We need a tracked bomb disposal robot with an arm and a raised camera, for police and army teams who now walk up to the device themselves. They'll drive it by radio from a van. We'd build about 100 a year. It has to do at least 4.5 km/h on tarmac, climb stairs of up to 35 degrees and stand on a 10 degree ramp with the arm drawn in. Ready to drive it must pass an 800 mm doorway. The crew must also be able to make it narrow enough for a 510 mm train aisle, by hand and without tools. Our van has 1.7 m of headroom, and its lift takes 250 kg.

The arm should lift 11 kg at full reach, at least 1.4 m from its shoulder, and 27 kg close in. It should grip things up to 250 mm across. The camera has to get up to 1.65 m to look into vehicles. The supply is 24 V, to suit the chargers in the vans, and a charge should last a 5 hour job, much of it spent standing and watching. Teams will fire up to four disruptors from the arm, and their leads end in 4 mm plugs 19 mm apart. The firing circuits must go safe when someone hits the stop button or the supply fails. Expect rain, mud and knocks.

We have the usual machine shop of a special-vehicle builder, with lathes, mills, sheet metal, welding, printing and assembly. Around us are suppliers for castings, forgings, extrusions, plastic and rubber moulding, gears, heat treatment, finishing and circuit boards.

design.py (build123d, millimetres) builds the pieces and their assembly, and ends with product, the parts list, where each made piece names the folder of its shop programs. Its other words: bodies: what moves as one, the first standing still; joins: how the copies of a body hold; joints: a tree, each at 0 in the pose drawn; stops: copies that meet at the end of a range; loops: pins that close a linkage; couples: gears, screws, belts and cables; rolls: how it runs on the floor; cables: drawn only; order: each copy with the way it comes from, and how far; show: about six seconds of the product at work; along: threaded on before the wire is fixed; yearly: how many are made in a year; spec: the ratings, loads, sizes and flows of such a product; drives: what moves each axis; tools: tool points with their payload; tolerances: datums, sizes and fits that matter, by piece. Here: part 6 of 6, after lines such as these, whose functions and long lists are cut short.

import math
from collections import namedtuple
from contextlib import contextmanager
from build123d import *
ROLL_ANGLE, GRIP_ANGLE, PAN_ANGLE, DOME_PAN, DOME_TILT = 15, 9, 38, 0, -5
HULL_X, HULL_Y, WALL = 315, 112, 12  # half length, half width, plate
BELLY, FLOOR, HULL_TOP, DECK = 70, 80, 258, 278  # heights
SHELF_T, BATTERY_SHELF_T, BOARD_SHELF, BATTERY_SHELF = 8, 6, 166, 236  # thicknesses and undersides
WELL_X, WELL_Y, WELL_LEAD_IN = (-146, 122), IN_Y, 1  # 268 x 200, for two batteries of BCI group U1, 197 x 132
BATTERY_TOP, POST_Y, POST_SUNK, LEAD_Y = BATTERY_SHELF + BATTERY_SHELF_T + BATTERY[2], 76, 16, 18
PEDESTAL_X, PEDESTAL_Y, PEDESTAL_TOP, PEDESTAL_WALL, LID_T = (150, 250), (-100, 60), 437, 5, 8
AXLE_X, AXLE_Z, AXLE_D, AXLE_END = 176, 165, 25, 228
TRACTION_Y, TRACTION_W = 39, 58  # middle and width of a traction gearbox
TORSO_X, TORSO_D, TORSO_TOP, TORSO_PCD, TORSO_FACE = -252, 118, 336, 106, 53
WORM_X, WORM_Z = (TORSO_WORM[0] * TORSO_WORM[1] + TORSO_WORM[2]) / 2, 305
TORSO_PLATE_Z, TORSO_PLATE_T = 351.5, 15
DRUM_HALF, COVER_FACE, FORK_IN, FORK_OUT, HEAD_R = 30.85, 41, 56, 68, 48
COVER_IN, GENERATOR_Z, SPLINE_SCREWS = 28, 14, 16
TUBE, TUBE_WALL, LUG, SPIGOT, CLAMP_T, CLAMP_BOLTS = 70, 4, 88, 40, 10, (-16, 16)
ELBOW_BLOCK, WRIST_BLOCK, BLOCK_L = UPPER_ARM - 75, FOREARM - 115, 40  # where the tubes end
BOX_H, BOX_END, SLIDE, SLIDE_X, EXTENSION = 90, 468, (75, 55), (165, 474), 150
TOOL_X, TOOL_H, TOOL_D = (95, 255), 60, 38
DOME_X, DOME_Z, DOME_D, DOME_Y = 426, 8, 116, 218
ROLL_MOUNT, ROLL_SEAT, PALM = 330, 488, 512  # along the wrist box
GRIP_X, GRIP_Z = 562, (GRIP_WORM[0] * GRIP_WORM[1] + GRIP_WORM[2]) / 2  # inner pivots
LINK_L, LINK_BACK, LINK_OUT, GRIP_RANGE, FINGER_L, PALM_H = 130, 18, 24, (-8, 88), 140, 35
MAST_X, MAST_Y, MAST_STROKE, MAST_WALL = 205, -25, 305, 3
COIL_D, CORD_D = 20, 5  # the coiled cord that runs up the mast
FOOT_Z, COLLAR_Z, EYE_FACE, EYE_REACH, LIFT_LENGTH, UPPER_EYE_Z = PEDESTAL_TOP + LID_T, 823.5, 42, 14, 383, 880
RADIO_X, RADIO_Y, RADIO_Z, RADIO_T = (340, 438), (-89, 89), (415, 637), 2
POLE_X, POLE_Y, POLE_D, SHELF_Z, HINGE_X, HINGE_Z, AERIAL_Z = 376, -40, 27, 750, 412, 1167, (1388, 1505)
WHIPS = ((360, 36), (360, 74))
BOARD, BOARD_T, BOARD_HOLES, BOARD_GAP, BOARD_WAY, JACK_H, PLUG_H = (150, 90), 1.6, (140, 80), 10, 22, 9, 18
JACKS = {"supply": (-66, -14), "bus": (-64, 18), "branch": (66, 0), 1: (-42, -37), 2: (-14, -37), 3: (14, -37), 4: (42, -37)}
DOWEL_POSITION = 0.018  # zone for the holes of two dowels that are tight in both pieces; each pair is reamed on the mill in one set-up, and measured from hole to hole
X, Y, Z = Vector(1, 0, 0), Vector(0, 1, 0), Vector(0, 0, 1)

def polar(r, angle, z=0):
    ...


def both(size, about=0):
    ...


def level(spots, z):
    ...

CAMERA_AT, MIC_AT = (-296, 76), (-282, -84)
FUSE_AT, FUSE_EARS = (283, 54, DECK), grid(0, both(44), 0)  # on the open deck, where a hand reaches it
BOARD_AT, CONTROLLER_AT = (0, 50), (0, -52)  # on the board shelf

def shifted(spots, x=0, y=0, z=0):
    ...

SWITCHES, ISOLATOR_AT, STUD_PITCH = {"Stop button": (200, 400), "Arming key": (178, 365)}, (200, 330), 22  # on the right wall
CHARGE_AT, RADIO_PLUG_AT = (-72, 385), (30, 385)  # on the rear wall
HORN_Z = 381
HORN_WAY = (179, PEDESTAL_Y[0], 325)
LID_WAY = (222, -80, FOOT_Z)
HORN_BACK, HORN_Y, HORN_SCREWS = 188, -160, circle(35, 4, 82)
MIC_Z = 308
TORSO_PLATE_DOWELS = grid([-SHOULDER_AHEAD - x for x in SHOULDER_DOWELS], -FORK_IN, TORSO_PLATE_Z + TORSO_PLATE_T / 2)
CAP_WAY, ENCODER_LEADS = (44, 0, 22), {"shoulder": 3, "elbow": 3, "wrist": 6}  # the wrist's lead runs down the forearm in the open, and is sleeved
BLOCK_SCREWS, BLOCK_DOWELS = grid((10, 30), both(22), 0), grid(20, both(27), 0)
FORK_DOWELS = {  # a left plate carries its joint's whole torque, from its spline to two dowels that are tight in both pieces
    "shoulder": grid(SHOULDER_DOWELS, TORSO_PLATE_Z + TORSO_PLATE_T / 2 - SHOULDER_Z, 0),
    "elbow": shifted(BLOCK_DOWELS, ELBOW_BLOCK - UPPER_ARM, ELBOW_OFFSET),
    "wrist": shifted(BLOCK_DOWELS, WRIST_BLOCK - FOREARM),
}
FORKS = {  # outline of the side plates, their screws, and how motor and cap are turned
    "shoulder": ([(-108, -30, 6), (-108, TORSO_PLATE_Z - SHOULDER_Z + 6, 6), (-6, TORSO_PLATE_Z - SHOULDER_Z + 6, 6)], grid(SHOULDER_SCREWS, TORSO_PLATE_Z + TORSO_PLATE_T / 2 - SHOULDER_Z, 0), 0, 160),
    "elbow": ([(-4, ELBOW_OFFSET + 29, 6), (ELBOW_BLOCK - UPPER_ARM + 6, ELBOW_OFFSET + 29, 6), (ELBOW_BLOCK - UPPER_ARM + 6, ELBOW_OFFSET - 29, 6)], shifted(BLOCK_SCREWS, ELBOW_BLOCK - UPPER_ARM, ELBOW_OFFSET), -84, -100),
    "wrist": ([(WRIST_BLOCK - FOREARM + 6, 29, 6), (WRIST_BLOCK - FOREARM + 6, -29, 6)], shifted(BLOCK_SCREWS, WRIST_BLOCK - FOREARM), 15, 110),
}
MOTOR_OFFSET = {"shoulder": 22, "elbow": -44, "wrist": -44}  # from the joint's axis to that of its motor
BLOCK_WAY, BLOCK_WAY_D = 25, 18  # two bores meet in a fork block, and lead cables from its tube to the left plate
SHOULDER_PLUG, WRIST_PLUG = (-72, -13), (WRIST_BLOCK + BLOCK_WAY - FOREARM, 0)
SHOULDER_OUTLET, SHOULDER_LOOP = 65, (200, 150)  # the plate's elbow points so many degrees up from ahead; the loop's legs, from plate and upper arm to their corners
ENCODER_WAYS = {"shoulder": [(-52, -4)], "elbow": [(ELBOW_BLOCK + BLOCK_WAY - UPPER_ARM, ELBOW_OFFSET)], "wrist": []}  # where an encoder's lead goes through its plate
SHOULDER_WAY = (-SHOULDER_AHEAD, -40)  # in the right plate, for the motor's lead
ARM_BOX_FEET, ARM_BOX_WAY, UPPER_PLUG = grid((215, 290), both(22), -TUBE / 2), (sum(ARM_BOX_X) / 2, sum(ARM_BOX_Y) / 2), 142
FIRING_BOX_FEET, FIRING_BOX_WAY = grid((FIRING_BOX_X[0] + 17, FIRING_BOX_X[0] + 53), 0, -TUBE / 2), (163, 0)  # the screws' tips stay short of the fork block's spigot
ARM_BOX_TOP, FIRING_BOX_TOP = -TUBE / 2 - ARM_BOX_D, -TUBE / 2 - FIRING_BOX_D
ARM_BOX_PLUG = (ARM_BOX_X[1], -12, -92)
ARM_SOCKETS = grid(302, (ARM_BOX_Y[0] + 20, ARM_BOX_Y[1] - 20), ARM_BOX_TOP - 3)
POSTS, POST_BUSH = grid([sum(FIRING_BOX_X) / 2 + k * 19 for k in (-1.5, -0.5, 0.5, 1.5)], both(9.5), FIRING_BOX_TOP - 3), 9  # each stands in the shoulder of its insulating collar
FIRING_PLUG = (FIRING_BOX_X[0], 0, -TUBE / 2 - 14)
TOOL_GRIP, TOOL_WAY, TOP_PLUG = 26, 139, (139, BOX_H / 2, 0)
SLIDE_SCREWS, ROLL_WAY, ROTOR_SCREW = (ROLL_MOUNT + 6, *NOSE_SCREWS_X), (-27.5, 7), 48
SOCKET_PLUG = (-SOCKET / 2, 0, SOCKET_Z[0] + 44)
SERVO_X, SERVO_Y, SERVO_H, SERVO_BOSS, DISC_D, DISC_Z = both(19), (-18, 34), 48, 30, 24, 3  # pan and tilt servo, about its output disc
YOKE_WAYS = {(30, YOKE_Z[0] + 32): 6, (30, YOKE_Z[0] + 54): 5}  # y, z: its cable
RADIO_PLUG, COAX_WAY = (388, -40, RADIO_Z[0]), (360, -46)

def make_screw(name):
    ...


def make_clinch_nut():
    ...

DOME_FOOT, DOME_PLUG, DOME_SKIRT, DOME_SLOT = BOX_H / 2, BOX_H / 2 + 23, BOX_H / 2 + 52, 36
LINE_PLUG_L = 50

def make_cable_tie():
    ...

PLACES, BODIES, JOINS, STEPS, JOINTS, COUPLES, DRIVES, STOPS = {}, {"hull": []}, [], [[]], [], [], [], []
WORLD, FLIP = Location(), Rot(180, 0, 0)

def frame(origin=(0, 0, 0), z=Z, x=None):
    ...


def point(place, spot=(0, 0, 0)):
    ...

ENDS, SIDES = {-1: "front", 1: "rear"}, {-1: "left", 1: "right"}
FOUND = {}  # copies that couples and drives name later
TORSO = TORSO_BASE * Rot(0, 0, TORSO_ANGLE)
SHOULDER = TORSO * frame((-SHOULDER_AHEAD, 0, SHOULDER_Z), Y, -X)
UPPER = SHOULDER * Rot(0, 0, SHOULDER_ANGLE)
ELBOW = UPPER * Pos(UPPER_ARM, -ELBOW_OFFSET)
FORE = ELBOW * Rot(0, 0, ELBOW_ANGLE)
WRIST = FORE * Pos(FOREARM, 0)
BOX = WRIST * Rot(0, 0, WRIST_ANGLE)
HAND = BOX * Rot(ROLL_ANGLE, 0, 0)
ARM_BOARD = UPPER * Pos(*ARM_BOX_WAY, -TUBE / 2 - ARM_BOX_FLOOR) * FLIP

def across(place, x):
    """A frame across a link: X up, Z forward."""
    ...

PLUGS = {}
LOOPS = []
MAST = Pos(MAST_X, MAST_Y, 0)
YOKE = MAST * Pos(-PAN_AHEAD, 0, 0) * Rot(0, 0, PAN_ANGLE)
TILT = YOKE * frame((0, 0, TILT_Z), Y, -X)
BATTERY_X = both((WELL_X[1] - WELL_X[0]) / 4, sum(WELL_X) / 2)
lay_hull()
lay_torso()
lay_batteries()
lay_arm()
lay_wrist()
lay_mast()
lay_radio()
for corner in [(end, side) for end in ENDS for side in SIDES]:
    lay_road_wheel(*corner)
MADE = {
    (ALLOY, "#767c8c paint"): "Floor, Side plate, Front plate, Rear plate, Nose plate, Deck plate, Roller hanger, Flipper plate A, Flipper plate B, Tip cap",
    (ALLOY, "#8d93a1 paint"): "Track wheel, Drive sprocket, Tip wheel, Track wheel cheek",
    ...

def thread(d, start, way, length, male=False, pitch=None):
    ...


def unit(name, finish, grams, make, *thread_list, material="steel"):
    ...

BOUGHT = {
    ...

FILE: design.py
    "Clinch nut": unit("self-clinching nut M3 for 2 mm sheet", "zinc steel", 0.4, make_clinch_nut, thread(3, (0, 0, -1.9), Z, 3.4)),
    "Cable tie": ({"bought": "cable tie 7 x 200", "finish": "black plastic", "material": "PA6", "flexible": True}, make_cable_tie),
}
for screw_name in [name for name in PLACES if name[:3] in ("ISO", "DIN")]:
    flange_bolt = {"finish": "zinc steel", "material": "steel", "threads": [thread(8, (0, 0, 0), -Z, float(screw_name.split("x")[1]), True)]} if screw_name[0] == "D" else {}
    BOUGHT[screw_name] = ({"bought": screw_name + " flange bolt 10.9" * bool(flange_bolt), **flange_bolt}, lambda name=screw_name: make_screw(name))


def folder(piece):
    return piece.lower().replace(" ", "_")


def copies(piece):
    shape = BOUGHT[piece][1]() if piece in BOUGHT else globals()["make_" + folder(piece)]()
    return [place * shape for place in PLACES[piece]]


if __name__ == "__main__":
    assembly = Compound(children=[
        *copies("Floor"),  # Floor
        *copies("Traction motor"),  # Traction motor
        *copies("Traction output"),  # Traction output
        *copies("Axle block"),  # Axle block
        *copies("Bearing 6005 inner"),  # Bearing 6005 inner
        *copies("Bearing 6005 outer"),  # Bearing 6005 outer
        *copies("Contactor"),  # Contactor
        *copies("Negative bar"),  # Negative bar
        *copies("Converter"),  # Converter
        *copies("ISO4762 M4x10"),  # ISO4762 M4x10
        *copies("Lay shaft"),  # Lay shaft
        *copies("Lay key"),  # Lay key
        *copies("Flipper motor"),  # Flipper motor
        *copies("Flipper motor output"),  # Flipper motor output
        *copies("Circlip 20"),  # Circlip 20
        *copies("Front plate"),  # Front plate
        *copies("Cross shaft"),  # Cross shaft
        *copies("Cross gear"),  # Cross gear
        *copies("Circlip 50"),  # Circlip 50
        *copies("Rear plate"),  # Rear plate
        *copies("Side plate"),  # Side plate
        *copies("Tension nut"),  # Tension nut
        *copies("ISO4026 M5x25"),  # ISO4026 M5x25
        *copies("Ledge"),  # Ledge
        *copies("ISO10642 M4x20"),  # ISO10642 M4x20
        *copies("Needle cup 20"),  # Needle cup 20
        *copies("Needle cup 30"),  # Needle cup 30
        *copies("Pivot bush"),  # Pivot bush
        *copies("Pivot sleeve"),  # Pivot sleeve
        *copies("Dowel 8x14"),  # Dowel 8x14
        *copies("Needle bearing"),  # Needle bearing
        *copies("Thrust washer"),  # Thrust washer
        *copies("Axle"),  # Axle
        *copies("Circlip 25"),  # Circlip 25
        *copies("Flipper gear"),  # Flipper gear
        *copies("Axle key"),  # Axle key
        *copies("Cup screw M4x6"),  # Cup screw M4x6
        *copies("Dowel 6x20"),  # Dowel 6x20
        *copies("ISO4762 M6x20"),  # ISO4762 M6x20
        *copies("ISO4017 M8x20"),  # ISO4017 M8x20
        *copies("ISO4762 M6x25"),  # ISO4762 M6x25
        *copies("Nose lamp"),  # Nose lamp
        *copies("ISO4762 M5x12"),  # ISO4762 M5x12
        *copies("Board shelf"),  # Board shelf
        *copies("Traction controller"),  # Traction controller
        *copies("Gap pad"),  # Gap pad
        *copies("Standoff 10"),  # Standoff 10
        *copies("Bridge board"),  # Bridge board
        *copies("ISO7380 M3x6"),  # ISO7380 M3x6
        *copies("Deck plate"),  # Deck plate

        *copies("Grommet 9x5"),  # Grommet 9x5
        *copies("ISO4762 M5x25"),  # ISO4762 M5x25
        *copies("Fuse block"),  # Fuse block
        *copies("ISO4762 M4x12"),  # ISO4762 M4x12
        *copies("Battery frame"),  # Battery frame
        *copies("Battery rim"),  # Battery rim
        *copies("ISO10642 M5x50"),  # ISO10642 M5x50
        *copies("Keeper"),  # Keeper
        *copies("ISO7380 M4x10"),  # ISO7380 M4x10
        *copies("Flipper plate B"),  # Flipper plate B
        *copies("Tip axle"),  # Tip axle
        *copies("Tip cap"),  # Tip cap
        *copies("ISO10642 M8x25"),  # ISO10642 M8x25
        *copies("Tip wheel"),  # Tip wheel
        *copies("Bearing 3205 inner"),  # Bearing 3205 inner
        *copies("Bearing 3205 outer"),  # Bearing 3205 outer
        *copies("Track wheel cheek"),  # Track wheel cheek
        *copies("Hub cap"),  # Hub cap
        *copies("ISO4026 M5x20"),  # ISO4026 M5x20
        *copies("Roller"),  # Roller
        *copies("Bearing 3202 inner"),  # Bearing 3202 inner
        *copies("Bearing 3202 outer"),  # Bearing 3202 outer
        *copies("Bore circlip"),  # Bore circlip
        *copies("Flipper post"),  # Flipper post
        *copies("DIN6921 M8x45"),  # DIN6921 M8x45
        *copies("ISO10642 M6x12"),  # ISO10642 M6x12
        *copies("Hub key"),  # Hub key
        *copies("Sprocket hub"),  # Sprocket hub
        *copies("Track wheel"),  # Track wheel
        *copies("Drive sprocket"),  # Drive sprocket
        *copies("ISO4762 M8x65"),  # ISO4762 M8x65
        *copies("Flipper track band"),  # Flipper track band
        *copies("Flipper track"),  # Flipper track
        *copies("Idler"),  # Idler
        *copies("Idler cap"),  # Idler cap
        *copies("Cap O-ring"),  # Cap O-ring
        *copies("Flipper plate A"),  # Flipper plate A
        *copies("Roller hanger"),  # Roller hanger
        *copies("Roller post"),  # Roller post
        *copies("DIN6921 M8x95"),  # DIN6921 M8x95
        *copies("Main track band"),  # Main track band
        *copies("Main track"),  # Main track
        *copies("Idler post"),  # Idler post
        *copies("DIN6921 M8x110"),  # DIN6921 M8x110
        *copies("Torso housing"),  # Torso housing
        *copies("Taper cone"),  # Taper cone
        *copies("Taper cup"),  # Taper cup
        *copies("Seal ring"),  # Seal ring
        *copies("Torso shaft"),  # Torso shaft
        *copies("Torso key"),  # Torso key
        *copies("Torso wheel"),  # Torso wheel
        *copies("Peel shim"),  # Peel shim
        *copies("Torso worm"),  # Torso worm
        *copies("Bearing 7002 inner"),  # Bearing 7002 inner
        *copies("Bearing 7002 outer"),  # Bearing 7002 outer
        *copies("Torso brake"),  # Torso brake
        *copies("Torso brake shaft"),  # Torso brake shaft
        *copies("Torso motor"),  # Torso motor
        *copies("Torso motor shaft"),  # Torso motor shaft
        *copies("ISO4762 M4x40"),  # ISO4762 M4x40
        *copies("ISO4762 M4x16"),  # ISO4762 M4x16
        *copies("Dowel 5x16"),  # Dowel 5x16
        *copies("Nose plate"),  # Nose plate
        *copies("Lock nut"),  # Lock nut
        *copies("ISO4762 M6x30"),  # ISO4762 M6x30
        *copies("Grommet 9x4"),  # Grommet 9x4
        *copies("Grommet 9x3"),  # Grommet 9x3
        *copies("Driving camera"),  # Driving camera
        *copies("Microphone bracket"),  # Microphone bracket
        *copies("Microphone"),  # Microphone
        *copies("Microphone nut"),  # Microphone nut
        *copies("Torso plate"),  # Torso plate
        *copies("Grommet 25x14"),  # Grommet 25x14
        *copies("Battery shelf"),  # Battery shelf
        *copies("Computer"),  # Computer
        *copies("ISO4762 M4x8"),  # ISO4762 M4x8
        *copies("ISO10642 M5x16"),  # ISO10642 M5x16
        *copies("Battery"),  # Battery
        *copies("Terminal fuse"),  # Terminal fuse
        *copies("Hold down bar"),  # Hold down bar
        *copies("Battery pad"),  # Battery pad
        *copies("ISO4762 M6x100"),  # ISO4762 M6x100
        *copies("Battery cover"),  # Battery cover
        *copies("Cover liner"),  # Cover liner
        *copies("Clinch nut"),  # Clinch nut
        *copies("Cover bumper"),  # Cover bumper
        *copies("ISO10642 M3x12"),  # ISO10642 M3x12
        *copies("Cover band"),  # Cover band
        *copies("Cover clip"),  # Cover clip
        *copies("Cover latch"),  # Cover latch
        *copies("ISO4762 M3x6"),  # ISO4762 M3x6
        *copies("Dowel 8x24"),  # Dowel 8x24
        *copies("Left shoulder plate"),  # Left shoulder plate
        *copies("ISO7380 M8x25"),  # ISO7380 M8x25
        *copies("Grommet 7x3"),  # Grommet 7x3
        *copies("Shoulder drum"),  # Shoulder drum
        *copies("Shoulder cover"),  # Shoulder cover
        *copies("Bearing 6910 inner"),  # Bearing 6910 inner
        *copies("Bearing 6910 outer"),  # Bearing 6910 outer
        *copies("Shoulder hub"),  # Shoulder hub
        *copies("Flexspline 40"),  # Flexspline 40
        *copies("ISO4762 M10x14"),  # ISO4762 M10x14
        *copies("Circular spline 40"),  # Circular spline 40
        *copies("Wave generator 40"),  # Wave generator 40
        *copies("Trunnion"),  # Trunnion
        *copies("ISO4762 M6x35"),  # ISO4762 M6x35
        *copies("Upper arm tube"),  # Upper arm tube
        *copies("Clamp plate"),  # Clamp plate
        *copies("ISO4017 M10x30"),  # ISO4017 M10x30
        *copies("Fork block"),  # Fork block
        *copies("Hub washer"),  # Hub washer
        *copies("ISO4762 M5x16"),  # ISO4762 M5x16
        *copies("Right shoulder plate"),  # Right shoulder plate
        *copies("ISO10642 M6x20"),  # ISO10642 M6x20
        *copies("Shoulder motor"),  # Shoulder motor
        *copies("Shoulder motor shaft"),  # Shoulder motor shaft
        *copies("Joint key"),  # Joint key
        *copies("ISO4762 M5x50"),  # ISO4762 M5x50
        *copies("Sensor rod"),  # Sensor rod
        *copies("Magnet"),  # Magnet
        *copies("Sensor cap"),  # Sensor cap
        *copies("Joint encoder"),  # Joint encoder
        *copies("Elbow plug"),  # Elbow plug
        *copies("Grommet 11x7"),  # Grommet 11x7
        *copies("Clamping lever"),  # Clamping lever
        *copies("Straight plug"),  # Straight plug
        *copies("Arm box"),  # Arm box
        *copies("ISO7380 M4x12"),  # ISO7380 M4x12
        *copies("Cable bush 22x11"),  # Cable bush 22x11
        *copies("Standoff 55"),  # Standoff 55
        *copies("Arm box lid"),  # Arm box lid
        *copies("ISO7380 M3x8"),  # ISO7380 M3x8
        *copies("Rating plate"),  # Rating plate
        *copies("Legend plate"),  # Legend plate
        *copies("ISO7380 M3x5"),  # ISO7380 M3x5
        *copies("Tool socket"),  # Tool socket
        *copies("Left elbow plate"),  # Left elbow plate
        *copies("Drum"),  # Drum
        *copies("Drum cover"),  # Drum cover
        *copies("Fixed hub"),  # Fixed hub
        *copies("ISO4762 M5x20"),  # ISO4762 M5x20
        *copies("Flexspline 32"),  # Flexspline 32
        *copies("ISO4762 M8x14"),  # ISO4762 M8x14
        *copies("Circular spline 32"),  # Circular spline 32
        *copies("Wave generator 32"),  # Wave generator 32
        *copies("ISO4762 M5x35"),  # ISO4762 M5x35
        *copies("Forearm tube"),  # Forearm tube
        *copies("Arming unit"),  # Arming unit
        *copies("Right elbow plate"),  # Right elbow plate
        *copies("Elbow motor"),  # Elbow motor
        *copies("Elbow motor shaft"),  # Elbow motor shaft
        *copies("Firing box"),  # Firing box
        *copies("ISO7380 M4x8"),  # ISO7380 M4x8
        *copies("Grommet 9x6"),  # Grommet 9x6
        *copies("Cable bush 22x7"),  # Cable bush 22x7
        *copies("Firing box lid"),  # Firing box lid
        *copies("Red post"),  # Red post
        *copies("Black post"),  # Black post
        *copies("Post washer"),  # Post washer
        *copies("Post nut"),  # Post nut
        *copies("Left wrist plate"),  # Left wrist plate
        *copies("Wrist box"),  # Wrist box
        *copies("Right wrist plate"),  # Right wrist plate
        *copies("Wrist motor"),  # Wrist motor
        *copies("Wrist motor shaft"),  # Wrist motor shaft
        *copies("Cable bush 14x4"),  # Cable bush 14x4
        *copies("Tool mount"),  # Tool mount
        *copies("ISO4762 M4x30"),  # ISO4762 M4x30
        *copies("Line plug"),  # Line plug
        *copies("Slide tube"),  # Slide tube
        *copies("Roll mount"),  # Roll mount
        *copies("Roll motor"),  # Roll motor
        *copies("Roll motor shaft"),  # Roll motor shaft
        *copies("ISO10642 M4x16"),  # ISO10642 M4x16
        *copies("Slip ring"),  # Slip ring
        *copies("Slip ring rotor"),  # Slip ring rotor
        *copies("ISO4762 M3x8"),  # ISO4762 M3x8
        *copies("Roll spindle"),  # Roll spindle
        *copies("Roll ring"),  # Roll ring
        *copies("Bearing RB4510 inner"),  # Bearing RB4510 inner
        *copies("Bearing RB4510 outer"),  # Bearing RB4510 outer
        *copies("Circlip 45"),  # Circlip 45
        *copies("Wrist nose"),  # Wrist nose
        *copies("ISO10642 M3x10"),  # ISO10642 M3x10
        *copies("ISO4026 M3x4"),  # ISO4026 M3x4
        *copies("ISO10642 M4x10"),  # ISO10642 M4x10
        *copies("Box guide"),  # Box guide
        *copies("Slide guide"),  # Slide guide
        *copies("ISO7380 M4x6"),  # ISO7380 M4x6
        *copies("Actuator foot"),  # Actuator foot
        *copies("Wrist actuator"),  # Wrist actuator
        *copies("Wrist actuator rod"),  # Wrist actuator rod
        *copies("Palm"),  # Palm
        *copies("Grip motor"),  # Grip motor
        *copies("Grip motor shaft"),  # Grip motor shaft
        *copies("ISO4762 M3x25"),  # ISO4762 M3x25
        *copies("Bearing 71900 inner"),  # Bearing 71900 inner
        *copies("Bearing 71900 outer"),  # Bearing 71900 outer
        *copies("Grip worm"),  # Grip worm
        *copies("Worm shroud"),  # Worm shroud
        *copies("Shaft washer"),  # Shaft washer
        *copies("Thrust bearing"),  # Thrust bearing
        *copies("Worm bridge"),  # Worm bridge
        *copies("Worm needle bearing"),  # Worm needle bearing
        *copies("Inner link"),  # Inner link
        *copies("Grip wheel"),  # Grip wheel
        *copies("Finger"),  # Finger
        *copies("Finger pad"),  # Finger pad
        *copies("Dowel 6x32"),  # Dowel 6x32
        *copies("Dowel 8x32"),  # Dowel 8x32
        *copies("Gripper plate"),  # Gripper plate
        *copies("ISO10642 M6x16"),  # ISO10642 M6x16
        *copies("Dowel 8x45"),  # Dowel 8x45
        *copies("Link web"),  # Link web
        *copies("Outer link"),  # Outer link
        *copies("ISO10642 M4x12"),  # ISO10642 M4x12
        *copies("Link screw"),  # Link screw
        *copies("Link nut"),  # Link nut
        *copies("Dome base"),  # Dome base
        *copies("Dome yoke"),  # Dome yoke
        *copies("Dome ball"),  # Dome ball
        *copies("Dome window"),  # Dome window
        *copies("Pedestal"),  # Pedestal
        *copies("Stop button"),  # Stop button
        *copies("Arming key"),  # Arming key
        *copies("Isolator"),  # Isolator
        *copies("Isolator nut"),  # Isolator nut
        *copies("Isolator key"),  # Isolator key
        *copies("Pedestal lid"),  # Pedestal lid
        *copies("Bonded seal"),  # Bonded seal
        *copies("ISO4762 M8x180"),  # ISO4762 M8x180
        *copies("Horn bracket"),  # Horn bracket
        *copies("Horn"),  # Horn
        *copies("ISO4762 M5x10"),  # ISO4762 M5x10
        *copies("Mast foot"),  # Mast foot
        *copies("Column"),  # Column
        *copies("Middle tube"),  # Middle tube
        *copies("Middle shoe"),  # Middle shoe
        *copies("Column guide"),  # Column guide
        *copies("Inner tube"),  # Inner tube
        *copies("Inner shoe"),  # Inner shoe
        *copies("Mast collar"),  # Mast collar
        *copies("Middle guide"),  # Middle guide
        *copies("Lift strap"),  # Lift strap
        *copies("Nut plate"),  # Nut plate
        *copies("Eye block"),  # Eye block
        *copies("Mast actuator"),  # Mast actuator
        *copies("Mast actuator rod"),  # Mast actuator rod
        *copies("Guard tube"),  # Guard tube
        *copies("Tube cap"),  # Tube cap
        *copies("Cable tie"),  # Cable tie
        *copies("Mast flange"),  # Mast flange
        *copies("Socket plate"),  # Socket plate
        *copies("Head socket"),  # Head socket
        *copies("ISO10642 M5x20"),  # ISO10642 M5x20
        *copies("ISO4762 M6x16"),  # ISO4762 M6x16
        *copies("Head bracket"),  # Head bracket
        *copies("Star knob"),  # Star knob
        *copies("Yoke"),  # Yoke
        *copies("Head motor"),  # Head motor
        *copies("Head motor shaft"),  # Head motor shaft
        *copies("ISO4762 M3x16"),  # ISO4762 M3x16
        *copies("Pan stub"),  # Pan stub
        *copies("Bearing RB2008 inner"),  # Bearing RB2008 inner
        *copies("Bearing RB2008 outer"),  # Bearing RB2008 outer
        *copies("Yoke lid"),  # Yoke lid
        *copies("Yoke cover"),  # Yoke cover
        *copies("ISO10642 M3x8"),  # ISO10642 M3x8
        *copies("Head tag"),  # Head tag
        *copies("ISO4026 M5x12"),  # ISO4026 M5x12
        *copies("Camera housing"),  # Camera housing
        *copies("Tilt stub"),  # Tilt stub
        *copies("ISO10642 M3x16"),  # ISO10642 M3x16
        *copies("Camera face"),  # Camera face
        *copies("Zoom camera"),  # Zoom camera
        *copies("ISO10642 M3x20"),  # ISO10642 M3x20
        *copies("Camera back"),  # Camera back
        *copies("Mast lamp"),  # Mast lamp
        *copies("Tilt spacer"),  # Tilt spacer
        *copies("Cheek"),  # Cheek
        *copies("Radio angle"),  # Radio angle
        *copies("ISO4017 M8x16"),  # ISO4017 M8x16
        *copies("Radio box"),  # Radio box
        *copies("Radio spine"),  # Radio spine
        *copies("ISO7380 M6x12"),  # ISO7380 M6x12
        *copies("Pole bracket"),  # Pole bracket
        *copies("ISO7380 M5x12"),  # ISO7380 M5x12
        *copies("Loaded whip base"),  # Loaded whip base
        *copies("Loaded whip"),  # Loaded whip
        *copies("Plain whip base"),  # Plain whip base
        *copies("Plain whip"),  # Plain whip
        *copies("Whip nut"),  # Whip nut
        *copies("Radio plug"),  # Radio plug
        *copies("Radio"),  # Radio
        *copies("Radio lid"),  # Radio lid
        *copies("Pole foot"),  # Pole foot
        *copies("Wing screw"),  # Wing screw
        *copies("Lower pole"),  # Lower pole
        *copies("Pole head"),  # Pole head
        *copies("Knuckle"),  # Knuckle
        *copies("Hinge knob"),  # Hinge knob
        *copies("Upper pole"),  # Upper pole
        *copies("Aerial"),  # Aerial
        *copies("Wheel hub"),  # Wheel hub
        *copies("Dowel 10x30"),  # Dowel 10x30
        *copies("Rim half"),  # Rim half
        *copies("Tyre"),  # Tyre
        *copies("Rim nut"),  # Rim nut
        *copies("Tyre valve"),  # Tyre valve
        *copies("Wheel latch"),  # Wheel latch
        *copies("Latch handle"),  # Latch handle
    ])

# Rails
#   24 V, 35 Ah (29.4 V on charge): two batteries in series, each with a terminal fuse of 150 A, and the isolator. Every return runs to the negative bar.
#   24 V drives, 150 A: through the contactor, whose coil runs through the stop button and the computer's watchdog relay. Each pole has its own lead of 25 mm2.
#   Fuse block, on the rear deck. After the contactor: hull board 40 A (6 mm2), arm 25 A (4 mm2), arming supply 5 A (1.5 mm2). Ahead of it: converter 10 A, charging socket 10 A.
#   12 V, 10 A: converter; feeds computer and radio, and by the computer's limited outputs the contactor's coil, nose lamp, driving camera, mast camera with its lamp, and dome.
#   24 V branch, 5 A: fused on each bridge board, with the bus (0.5 mm2). 5 V, 0.5 A: on each board. Each brake's feed, and the encoders', has a resettable fuse.
# Drivers (a motor's cable also carries its brake's pair and its encoder; every axis has an absolute encoder, and needs no homing)
#   Traction controller, 2 x 85 A, two brake outputs: left and right traction motor, 37 A rated, 85 A peak, by three leads of 10 mm2 each; it limits their sum to 130 A.
#   Hull board, four bridges of 15 A peak, 35 A together: 1 front flippers (13 A rated), 2 torso (3.5 A; held on, it feeds the motor's own driver, which is on the bus), 3 shoulder (13 A)
#     through the torso shaft, 4 rear flippers (13 A); each with its brake. Hardware PWM goes to one IN of a channel, the direction to the other, so the bridges freewheel through their transistors.
#     Its branch: lower mast actuator; and by the coiled cord (24 V, 12 V, bus and video: 8 cores) upper actuator, pan and tilt, which have their own drivers.
#   Arm board, fed by the trunk through the torso shaft and the shoulder loop, 22 A together: 1 and 2 tool sockets (limited to 5 A), 3 wrist (5 A), 4 elbow (9 A).
#     Its branch, by the loops at elbow and wrist: extension, roll and, over four ways of the slip ring, grip, which have their own drivers.
#   Joint encoders: the shoulder's goes through its plate into the trunk (hull board 3), the elbow's through plate, fork block and tube to arm board 4, the wrist's into the firing box and by the elbow loop to arm board 3.
# Firing: no bridge can reach the posts. The arming unit's supply runs through the contactor, its own fuse, the arming key and the stop button's second contact, so the stop button and the watchdog
#   each disarm it. Without supply its relays fall back and short all four circuits; they stay so until the key is on and the operator has sent a new arm command and then that circuit's fire command.
#   The four red posts are the four circuits, and each has its own black one beside it.
# Computer: RS-485 to controller, boards, servos, cameras and arming unit; video from the three cameras; stop button, microphone, horn, and the radio with its three aerials. By its tilt sensor it keeps the flippers low on a ramp.
def cable(d, *legs, finish="black rubber"):
    """A cable along straight runs with rounded corners; each leg is (body, frame, spot, spot, ...)."""
    spots = [(body, Vector(point(place, spot))) for body, place, *row in legs for spot in row]
    runs = [b - a for (_, a), (_, b) in zip(spots, spots[1:])]
    halves = [0, *(math.tan(math.radians(a.get_angle(b)) / 2) for a, b in zip(runs, runs[1:])), 0]
    through = [(*spots[0], runs[0])]
    for k in range(1, len(runs)):
        radius = min(3.6 * d, *(0.99 * runs[i].length / (halves[i] + halves[i + 1] + 1e-9) for i in (k - 1, k)))
        through += [(spots[k][0], spots[k][1] + runs[i].normalized() * (way * radius * halves[k]), runs[i]) for i, way in ((k - 1, -1), (k, 1))[halves[k] < 0.01:]]
    through.append((*spots[-1], runs[-1]))
    return {"d": d, "finish": finish, "through": [[body, [round(v, 2) for v in at], [round(v, 4) for v in way.normalized()]] for body, at, way in through]}


def hull(*spots):
    return ("hull", WORLD, *spots)


def out_of(name, *lengths):
    return (*PLUGS[name], *((0, 0, length) for length in lengths))


def jack(name, rise, body="hull", dy=0):
    """Out of a jack on a board, straight through the length of its plug, to a height over the board's foot."""
    x, y = JACKS[name]
    return (body, HULL_BOARD if body == "hull" else ARM_BOARD, *((x, y + dy, BOARD_GAP + BOARD_T + h) for h in (JACK_H, PLUG_H)), (x, y + dy, rise))


def back(*legs):
    """The same legs, from their far end."""
    return [(body, place, *row[::-1]) for body, place, *row in legs[::-1]]


def fused(dx, dy, z):
    """Down from the fuse block to a height."""
    x, y, _ = FUSE_AT
    return hull((x + dx, y + dy, DECK), (x + dx, y + dy, z))


def on_can(x, y):
    """Where a lead meets the top of a traction motor."""
    return (x, y, AXLE_Z - 43 + math.sqrt(38 ** 2 - (abs(y) - TRACTION_Y) ** 2))


def coil(r, start, end, turns):
    """The corners of a coiled cord about Z."""
    return [polar(r, 90 * k, start + (end - start) * k / (4 * turns)) for k in range(4 * turns + 1)]


def encoder_lead(name, fork, body, *legs):
    return cable(ENCODER_LEADS[name], (body, fork * Rot(0, 0, FORKS[name][3]), (7, 0, -FORK_OUT - CAP_WAY[2]), (CAP_WAY[0] + 4 * ENCODER_LEADS[name] + 2, 0, -FORK_OUT - CAP_WAY[2])), *legs)


def motor_frame(name, fork):
    return fork * Rot(0, 0, FORKS[name][2]) * Pos(0, MOTOR_OFFSET[name], FORK_OUT + 23.5)


HULL_BOARD = Pos(*BOARD_AT, BOARD_SHELF + SHELF_T)
OVER, POST_Z, DROP_X = BATTERY_TOP + 5, BATTERY_TOP - 0.5, (WELL_X[0] - 5.5, WELL_X[1] + 5.5)
LUG_IN, LUG_OUT = ((x, PEDESTAL_Y[1] - PEDESTAL_WALL - 33, ISOLATOR_AT[1] - 4) for x in both(STUD_PITCH / 2, ISOLATOR_AT[0]))
LANE, HIGH_LANE, TRUNK = 207, 230, (-160, 0, 213)  # between controller and computer; under the battery shelf; where the arm's leads are sleeved together
RED, COAX, ARM = "#b02020 plastic", "#b87a55 plastic", "upper arm"
LOWER_POLE, UPPER_POLE = PLACES["Lower pole"][0], PLACES["Upper pole"][0]
ARM_INLET, ARM_OUTLET, FIRING_INLET = (UPPER_PLUG, 0, 4 - TUBE / 2), shifted([ARM_BOX_PLUG], -4)[0], shifted([FIRING_PLUG], 4)[0]
YOKE_IN, YOKE_OUT = YOKE_WAYS
HORN_COIL = frame((264, -96, DECK + 17), X, -Y)
MAST_COIL = coil((COIL_D - CORD_D) / math.sqrt(2), 305, 835, 54)  # 270 long when slack; it is always stretched, to 1140 at most
CABLES = [
    # Supply
    cable(9.5, hull((BATTERY_X[0] - 12, -POST_Y, POST_Z + 1), (BATTERY_X[0] + 14, -POST_Y, OVER), (BATTERY_X[1] - 20, -POST_Y, OVER), (BATTERY_X[1], -POST_Y, POST_Z))),
    cable(9.5, hull((BATTERY_X[1] - 16, POST_Y, POST_Z + 1), (BATTERY_X[1] + 10, POST_Y, OVER), (DROP_X[1], POST_Y, OVER), (DROP_X[1], LEAD_Y, OVER), (DROP_X[1], LEAD_Y, 224), (*LUG_IN[:2], 224), LUG_IN), finish=RED),
    cable(9.5, hull(LUG_OUT, (*LUG_OUT[:2], 218), (130, -38, 218), (85, -38, LANE), (-128, -38, LANE), (-128, -38, 142)), finish=RED),
    cable(9.5, hull((BATTERY_X[0], POST_Y, POST_Z), (BATTERY_X[0] - 20, POST_Y, OVER), (DROP_X[0], POST_Y, OVER), (DROP_X[0], LEAD_Y, OVER), (DROP_X[0], LEAD_Y, 212), (-116, 4, 160), (-114, -3.5, 116))),
    cable(9.5, hull((-112, -52, 142), (-112, -52, 188), (-61, -52, 188)), finish=RED),
    cable(9.5, hull((-116, -19, 116), (-116, -19, 188), (-61, -19, 188))),
    cable(8, hull((-126, -54, 142), (-126, -54, LANE), (85, -54, LANE), (140, -54, 220), (195, -30, 236), (250, 0, 236)), *back(fused(4, -7, 236)), finish=RED),
    cable(4, hull(shifted([LUG_OUT], y=-7)[0], (205, 15, 300), (205, 15, 251)), *back(fused(-6, -3, 251)), finish=RED),
    cable(5, fused(3, 6, 237), hull((150, 60, 237), (125, 60, HIGH_LANE), (-20, 60, HIGH_LANE)), *back(jack("supply", HIGH_LANE - BOARD_SHELF - SHELF_T, dy=3.6)), finish=RED),
    cable(5, hull((-102, 6, 116), (-102, 6, 226)), *back(jack("supply", 52, dy=-3.6))),
    cable(4, fused(-6, 2, 248), hull((150, 66, 248), (125, 66, HIGH_LANE), (-112, 66, HIGH_LANE), (-112, 66, 150)), finish=RED),
    cable(4, hull((-131, 2, 116), (-131, 2, 168), (-131, 28, 168), (-131, 28, 150))),
    cable(4, hull((-122, 36, 150), (-122, 36, 219), (-112, -30, 219), (-61, -30, 220))),
    cable(4, fused(11, 0, 245), hull((280, 5, 247), (203, -18, 247), (203, -69, 247), (214, -69, 290), (214, -69, CHARGE_AT[1]), (246, *CHARGE_AT)), finish=RED),
    cable(4, hull((246, *CHARGE_AT), (207, *CHARGE_AT), (207, -72, 234), (100, -72, LANE), (-140, -72, LANE), (-140, -26, 170), (-130, -16, 150), (-130, -16, 116))),
    cable(4, hull((211, 34, 400), (231, 34, 400), (231, 34, 308), (214, 38, 290), (214, 38, 248), (150, -44, 246), (125, -48, 230), (61, -48, 230))),  # stop button
    cable(4, hull((-61, -66, 222), (-102, -66, 222), (-102, -66, 142))),  # contactor's coil
    # Bus
    cable(4, hull((-61, -18, 220), (-90, -18, 220), (-90, 68, 219)), *back(jack("bus", 45))),
    cable(4, hull((-61, -84, 226), (-80, -84, 226), (-80, -84, 190), (-61, -84, 190))),
    # Hull: three phases, and a lead for brake and encoder, to each traction motor
    *(cable(6, hull((61, -16 - 7 * k, 188), (92 + 7 * k, -16 - 7 * k, 188), (92 + 7 * k, TRACTION_Y, 188), on_can(92 + 7 * k, TRACTION_Y))) for k in range(4)),
    *(cable(6, hull((61, -45 - 7 * k, 188), (108, -45 - 7 * k, 188), on_can(108, -45 - 7 * k))) for k in range(4)),
    cable(7, jack(1, 58), hull((-125, 13, 232), (-160, -42, 206), (-224, -42, 204), (-226, -46, 140), (-248, -46, 126))),
    cable(7, jack(4, 56), hull((125, 13, 230), (165, 4, 236), (228, 40, 222), (228, 46, 140), (248, 46, 126))),
    cable(5, jack(2, 54), hull((-40, -3, 228), (-110, -3, 228), (-165, -45, 236), (-235, -48, 238), (-235, -86, 238), (-235, -86, WORM_Z), (-218, -89, WORM_Z))),
    cable(3, jack("bus", 40, dy=-3), hull((-100, 60, 214), (-150, -20, 226), (-170, -49, 232), (-235, -52, 245), (-235, -72, 245), (-235, -72, WORM_Z), (-223, -72, WORM_Z))),  # the bus, to the torso motor's encoder
    cable(5, jack(2, 51, dy=3), hull((-40, 50, 225), (-120, 52, 225), (-160, 68, 238), (-238, 68, 238), (-238, 68, WORM_Z), (-218, 68, WORM_Z))),
    cable(3, hull((MIC_AT[0] + 11, MIC_AT[1], MIC_Z), (-249, -86, MIC_Z), (-249, -86, 246), (-243, -56, 246), (-150, -56, 228), (-61, -56, 228))),
    cable(4, hull((CAMERA_AT[0] + 16, CAMERA_AT[1], 306), (-250, 84, 306), (-250, 84, 245), (-215, 60, 245), (-166, 30, 245), (-156, -28, HIGH_LANE), (-61, -28, HIGH_LANE))),
    cable(4, hull((-61, -36, HIGH_LANE), (-150, -36, HIGH_LANE), (-200, -20, 232), (-HULL_X, -20, 232))),
    cable(3, hull((HORN_WAY[0], HORN_Y, HORN_Z - 32), (HORN_WAY[0], HORN_Y, 312), (185, -108, 306), (236, -108, 300)), ("hull", HORN_COIL, *coil(13, 0, 44, 11)[:-1]),  # its spare length lies coiled on the deck
          hull((309, -112, HORN_WAY[2]), (HORN_WAY[0], -112, HORN_WAY[2]), (HORN_WAY[0], -76, HORN_WAY[2]), (212, -80, 312), (212, -80, 252), (185, -68, 252), (150, -66, 228), (61, -66, 228))),
    # Into the trunk: the arm's supply, the arming key's, the shoulder motor's lead, and the computer's 12 V, bus and video
    cable(4.5, fused(-6, 8, 248), hull((150, 72, 248), (125, 72, HIGH_LANE), (-110, 72, HIGH_LANE), (-140, 30, 216), (-140, 4, 210), TRUNK), finish=RED),
    cable(4.5, hull((-128, -6, 116), (-128, -6, 206), TRUNK)),
    cable(3, fused(-6, -9, 243), hull((188, 43, 243), (188, 43, 288), (171, 41, 306), (171, 41, 340), (175, 41, 354.5)), finish=RED),  # from behind the contactor to the arming key,
    cable(3, hull((178, 31, 376), (178, 31, 400), (189, 31, 400)), finish=RED),  # on to the stop button's second contact,
    cable(3, hull((189, 38, 400), (163, 36, 400), (163, 34, 306), (183, 35, 288), (183, 35, 244), (145, 54, 240), (125, 54, HIGH_LANE), (-10, 54, HIGH_LANE), (-120, 44, 233), (-138, 6, 214), TRUNK), finish=RED),  # and to the arm
    cable(7, jack(3, 57), hull((-20, 23, 231), (-105, 23, 231), (-130, 4, 213), TRUNK)),
    cable(5, hull((-61, -43, 226), (-110, -43, 226), (-135, -6, 213), TRUNK)),
    # Arm: each loop is long enough for its joint's farthest angle, with bends of three diameters
    cable(14, hull(TRUNK, (TORSO_X, 0, TRUNK[2]), (TORSO_X, 0, 300)), ("torso", TORSO, (0, 0, TORSO_PLATE_Z + 8))),
    cable(10, ("torso", TORSO, (0, -2, TORSO_PLATE_Z + 8), (0, -2, 378), (3, -FORK_IN - 1, 428))),
    cable(7, ("torso", TORSO, (0, 3, TORSO_PLATE_Z + 8)), ("torso", SHOULDER, (*SHOULDER_WAY, 3), (*SHOULDER_WAY, FORK_OUT + 26), (SHOULDER_WAY[0], -1, FORK_OUT + 26))),
    # The shoulder's loop bends on 3.5 diameters or more. With the arm lying back it stands upright between two elbows, inboard of the arm box's lid, so the flipper passes it at any angle;
    # it unrolls over the cap as the arm swings
    cable(14, out_of("torso", 0), (ARM, PLUGS["torso"][1], (0, 0, SHOULDER_LOOP[0])), out_of("upper arm", SHOULDER_LOOP[1], 0)),
    *(cable(4.5, (ARM, UPPER, ARM_INLET, (UPPER_PLUG, dy, 0)), (ARM, ARM_BOARD, (x, y, -42), (x, y, z)), *back(jack("supply", z, ARM, dy)), finish=finish) for x, y, z, dy, finish in ((-7, 0, 48, 3.6, RED), (-4, -6, 54, -3.6, "black rubber"))),
    cable(4, (ARM, UPPER, ARM_INLET, (UPPER_PLUG, 0, -8)), (ARM, ARM_BOARD, (-4, 6, -34), (-4, 6, 48)), *back(jack("bus", 48, ARM))),
    cable(5, (ARM, UPPER, ARM_INLET, (UPPER_PLUG, 0, 8)), (ARM, ARM_BOARD, (2, 6.5, -50), (2, 6.5, 56), (55, 8, 56)), (ARM, UPPER, ARM_OUTLET)),  # 12 V, video and the arming supply pass through
    cable(7, jack(4, 57, ARM), (ARM, ARM_BOARD, (4, -2, 57), (4, -2, 0), (4, 0, -60), (4, 0, -104)), (ARM, motor_frame("elbow", ELBOW), (-100, -58, -28), (-100, -21, -9))),
    cable(6, jack(3, 49, ARM), (ARM, ARM_BOARD, (52, -4, 49)), (ARM, UPPER, ARM_OUTLET)),
    cable(4, jack("branch", 48, ARM), (ARM, UPPER, ARM_OUTLET)),
    *(cable(3, jack(n, z, ARM), (ARM, ARM_BOARD, (0, y, z)), (ARM, UPPER, (sx, sy, ARM_BOX_TOP + 66.6 - z), (sx, sy, sz))) for n, y, z, (sx, sy, sz) in zip((1, 2), (30, -47), (42, 45), ARM_SOCKETS)),
    encoder_lead("shoulder", SHOULDER, "torso", ("torso", SHOULDER, *level(ENCODER_WAYS["shoulder"], -88), *level(ENCODER_WAYS["shoulder"], -48), (-58, -58, -48), (-64, -64, -6)), ("torso", TORSO, (-4, 0, TORSO_PLATE_Z + 8))),
    encoder_lead("elbow", ELBOW, ARM, (ARM, ELBOW, (-58, -40, -84), (-55, 50, -76), *level(ENCODER_WAYS["elbow"], -79), *level(ENCODER_WAYS["elbow"], 0)), (ARM, ARM_BOARD, (-1, -7, -42), (-1, -7, 44)), *back(jack(4, 44, ARM, 3))),
    cable(16, out_of("arm box", 0, 60), (ARM, ELBOW, (20, -8, -142)), out_of("forearm", 65, 0)),
    cable(7, ("forearm", FORE, FIRING_INLET, (FIRING_BOX_WAY[0] + 2, -2, FIRING_PLUG[2] - 3), (FIRING_BOX_WAY[0] + 2, -2, 2), (WRIST_BLOCK + BLOCK_WAY + 2, 0, 2)),  # the hand's feed, inside the forearm
          ("forearm", WRIST, (WRIST_PLUG[0] + 2, 0, 4 - FORK_OUT))),
    cable(5, ("forearm", FORE, FIRING_INLET, (FIRING_BOX_WAY[0] - 5, -3, FIRING_PLUG[2]), (FIRING_BOX_WAY[0] - 5, -3, -15), (*FIRING_BOX_WAY, 15), (*FIRING_BOX_WAY, 56)), ("forearm", motor_frame("wrist", WRIST), (-138, 48, -26), (-130, 21, -9))),
    cable(3, ("forearm", FORE, FIRING_INLET, (FIRING_BOX_WAY[0] - 4, 4, FIRING_PLUG[2]), (FIRING_BOX_WAY[0] - 4, 4, -26), (150, 16, -13))),  # to the arming unit
    cable(5, ("forearm", FORE, (174, 16, -13), (FIRING_BOX_WAY[0] + 3, 5, -26), (FIRING_BOX_WAY[0] + 3, 5, -42))),  # and its eight leads to the posts
    *(cable(1.5, ("forearm", FORE, (FIRING_BOX_WAY[0] + 3, 5, -42), (x, y, z + 12)), finish=RED) for x, y, z in POSTS),
    encoder_lead("wrist", WRIST, "forearm", ("forearm", WRIST, (-75, 44, -84)), ("forearm", FORE, (225, 48, -84), (FIRING_BOX_WAY[0], 66, FIRING_PLUG[2]), (FIRING_BOX_WAY[0], 6, FIRING_PLUG[2]), shifted([FIRING_INLET], y=4)[0])),
    cable(14, out_of("wrist plate", 0, 78), out_of("wrist box", 90, 0)),
    cable(5, ("wrist box", BOX, (TOOL_X[0] + 4, 2, -54), (TOOL_WAY, 2, -54), (TOOL_WAY, 2, 0), (TOOL_WAY, BOX_H / 2 - 4, 0))),
    cable(4, ("wrist box", BOX, (TOOL_X[0] + 4, -2.7, -54), (TOOL_WAY, -2.7, -54), (TOOL_WAY, -2.7, -15)), ("extension", across(BOX, 0), *coil(17.5, 156, 190, 4), (0, 15, ROLL_MOUNT - 128))),
    cable(3, ("extension", BOX, (ROLL_MOUNT - 125, -20, 0), (ROLL_MOUNT - 110, ROLL_WAY[0], 0), (ROLL_MOUNT + 22, ROLL_WAY[0], 0), (ROLL_MOUNT + 32, -21, 0))),
    cable(3, ("hand", HAND, (ROLL_MOUNT + 54, 0, 13.5), (PALM - 104, 0, 14.5))),
    cable(4, out_of("box top", 0, 14), out_of("line", -33, 0)),
    cable(4, out_of("line", LINE_PLUG_L, LINE_PLUG_L + 16), ("wrist box", BOX, (222, 84, 54), (261, 73, 54), (261, 73, 28))),
    cable(6, out_of("box top", 0, 27), ("wrist box", BOX, (210, 72, 8), (250, 102, 8), (295, 116, 4), (312, DOME_PLUG, 0), (DOME_X - 82, DOME_PLUG, 0))),
    # Mast
    cable(4, jack("branch", 44, dy=-2), hull((104, 8, 218), (112, -65, 220), (219, -65, 220), (220, -79, 300), (*LID_WAY[:2], 400), (*LID_WAY[:2], 461), (262, -76, 459), (298, -83.5, 459), (298, -83.5, 485), (280, -83.5, 485))),

    cable(4, hull((61, -24, 228), (110, -31, 228), (150, -31, 240), (178, MAST_Y, 240))),  # 12 V and video, into the coiled cord
    cable(CORD_D, jack("branch", 50, dy=2), hull((104, 14, 224), (146, 2, 244), (172, MAST_Y, 240), (MAST_X, MAST_Y, 240), (MAST_X, MAST_Y, 285)), ("hull", MAST, *MAST_COIL[:72]), ("mast lower", MAST, *MAST_COIL[72:144]),
          ("mast upper", MAST, *MAST_COIL[144:], (0, 0, 855), (0, 0, SOCKET_PLUG[2]), shifted([SOCKET_PLUG], 4)[0])),
    cable(4, out_of("socket", 0, 40), ("mast upper", MAST, (12, 66, 950), (12, 66, UPPER_EYE_Z - 10))),
    cable(6, out_of("socket", 0, 30), ("mast upper", MAST, (50, 85, 965), (72, 98, 1065)), ("pan", YOKE, (70, *YOKE_IN), (4, *YOKE_IN), (-8, -SERVO_Y[0], YOKE_IN[1]))),
    cable(5, ("pan", YOKE, (-8, -SERVO_Y[0], YOKE_OUT[1]), (4, *YOKE_OUT), (50, *YOKE_OUT), (60, 8, 1100), (106, 4, 1100)), ("tilt", TILT, (-102, -3, 21), (20, -3, 21))),
    cable(3, ("tilt", TILT, (20, 12, 20), (8, 12, 27), (-4, 12, 27), (-4, 12, 17))),  # from the camera to the tilt servo
    cable(4, ("tilt", TILT, (20, 32, 21), (-72, 32, 21), (-66, 79, 0), (2, 79, 0))),
    # Radio
    cable(6, hull((246, *RADIO_PLUG_AT), (226, 20, RADIO_PLUG_AT[1]), (230, 22, 310), (200, 32, 290), (200, 32, 244), (150, -38, 238), (115, -39, 228), (61, -39, 228))),
    cable(10, out_of("pedestal", 0, 38), hull((322, 5, 318), (*RADIO_PLUG[:2], 318), (*RADIO_PLUG[:2], RADIO_Z[0] - 36))),
    cable(6, hull(RADIO_PLUG, (*RADIO_PLUG[:2], 460), (364, -20, 495), (364, -20, 524))),
    *(cable(3, hull((x, y - 4, 608), (x, y, RADIO_Z[1] - 17)), finish=COAX) for x, y in WHIPS),
    cable(3, hull((*COAX_WAY, 608), (*COAX_WAY, 680), (343, -54, 735), (343, -54, 770)), ("hull", LOWER_POLE, (20, 0, 46), (0, 0, 80), (0, 0, 300), (22, 0, 340), (30, 0, 400)),
          ("hull", UPPER_POLE, (30, 0, 40), (0, 0, 90), (0, 0, AERIAL_Z[0] - HINGE_Z - 48)), finish=COAX),
]
TOOL_POINT = point(HAND, (GRIP_X + LINK_L + FINGER_L - 45, 0, 0))
PLANNED = {"Torso shaft": [thread(40, (0, 0, HULL_TOP - 15), Z, 10, True, 1.5)], "Sensor rod": [thread(6, (0, 0, -GENERATOR_Z - 10), Z, 8, True)]}
TIGHT_DOWELS = {  # a point on the axis of each hole
    "Torso plate": shifted(TORSO_PLATE_DOWELS, y=5),
    "Fork block": level(BLOCK_DOWELS, 5 - FORK_IN),
    **{f"Left {name} plate": level(spots, -5 - FORK_IN) for name, spots in FORK_DOWELS.items()},
}
product = {
    "name": "Tracked bomb disposal robot",
    "yearly": 100,
    "pieces": {
        **{piece: {"folder": folder(piece), "material": material, "finish": finish, **({"threads": PLANNED[piece]} if piece in PLANNED else {})} for (material, finish), names in MADE.items() for piece in names.split(", ")},
        **{piece: entry for piece, (entry, _) in BOUGHT.items()},
    },
    "bodies": BODIES,
    "joins": JOINS,  # the seams of hull, pedestal, column and boxes also get sealant, which isn't listed
    "joints": JOINTS,  # each range is whole with the other links out of its way: the computer keeps arm and flippers apart, lets the front flippers past 50 degrees only with the torso straight ahead, and then holds the torso
    "stops": STOPS,
    "loops": LOOPS,
    "couples": COUPLES,
    "drives": DRIVES,
    # With the arm drawn in, up or to one side it stands on its tyres on a slope of 12 degrees; with the arm out ahead, the front flippers bear it.
    "rolls": {"along": [-1, 0, 0], "wheels": [[f"{SIDES[side]} {ENDS[end]} axle", FOUND["tyre", end, side]] for end in ENDS for side in SIDES]},
    "tools": [{"on": "Finger-1", "at": TOOL_POINT, "payload_kg": 11}],
    "cables": CABLES,
    "tolerances": {piece: {"features": [{"at": list(spot), "position": DOWEL_POSITION} for spot in spots]} for piece, spots in TIGHT_DOWELS.items()},
    "order": STEPS[0],
    "show": [
        {"move": {"roll": 300, "front flippers": 20, "rear flippers": 25, "mast lower": MAST_STROKE, "mast upper": MAST_STROKE, "pan": -PAN_ANGLE, "grip": 70}, "seconds": 1.5},
        {"move": {"torso": 25, "shoulder": -100, "elbow": 20, "wrist": 45, "hand": -ROLL_ANGLE, "pan": -15, "tilt": -35, "dome tilt": -15}, "seconds": 1.7},
        {"move": {"extension": 120}, "seconds": 0.6},
        {"move": {"grip": 5}, "seconds": 0.6},
        {"move": {"roll": 0, "torso": -20, "shoulder": -50, "elbow": 10, "wrist": 40, "extension": 0, "hand": 90, "tilt": -10, "pan": -55, "dome pan": 30}, "seconds": 1.8},
    ],
    "spec": {
        "grams": 220000, "volts": 24, "run_hours": 5, "size": [None, 715, 1505],
        "loads": [  # 27 kg may be lifted close in; the flippers' gearing holds the robot standing on their tips
            {"on": "Finger-1", "newtons": 265, "way": [0, 0, -1], "at": TOOL_POINT},
            {"joint": "shoulder", "newton_metres": 560},
            {"joint": "front flippers", "newton_metres": 730},
        ],
    },
}
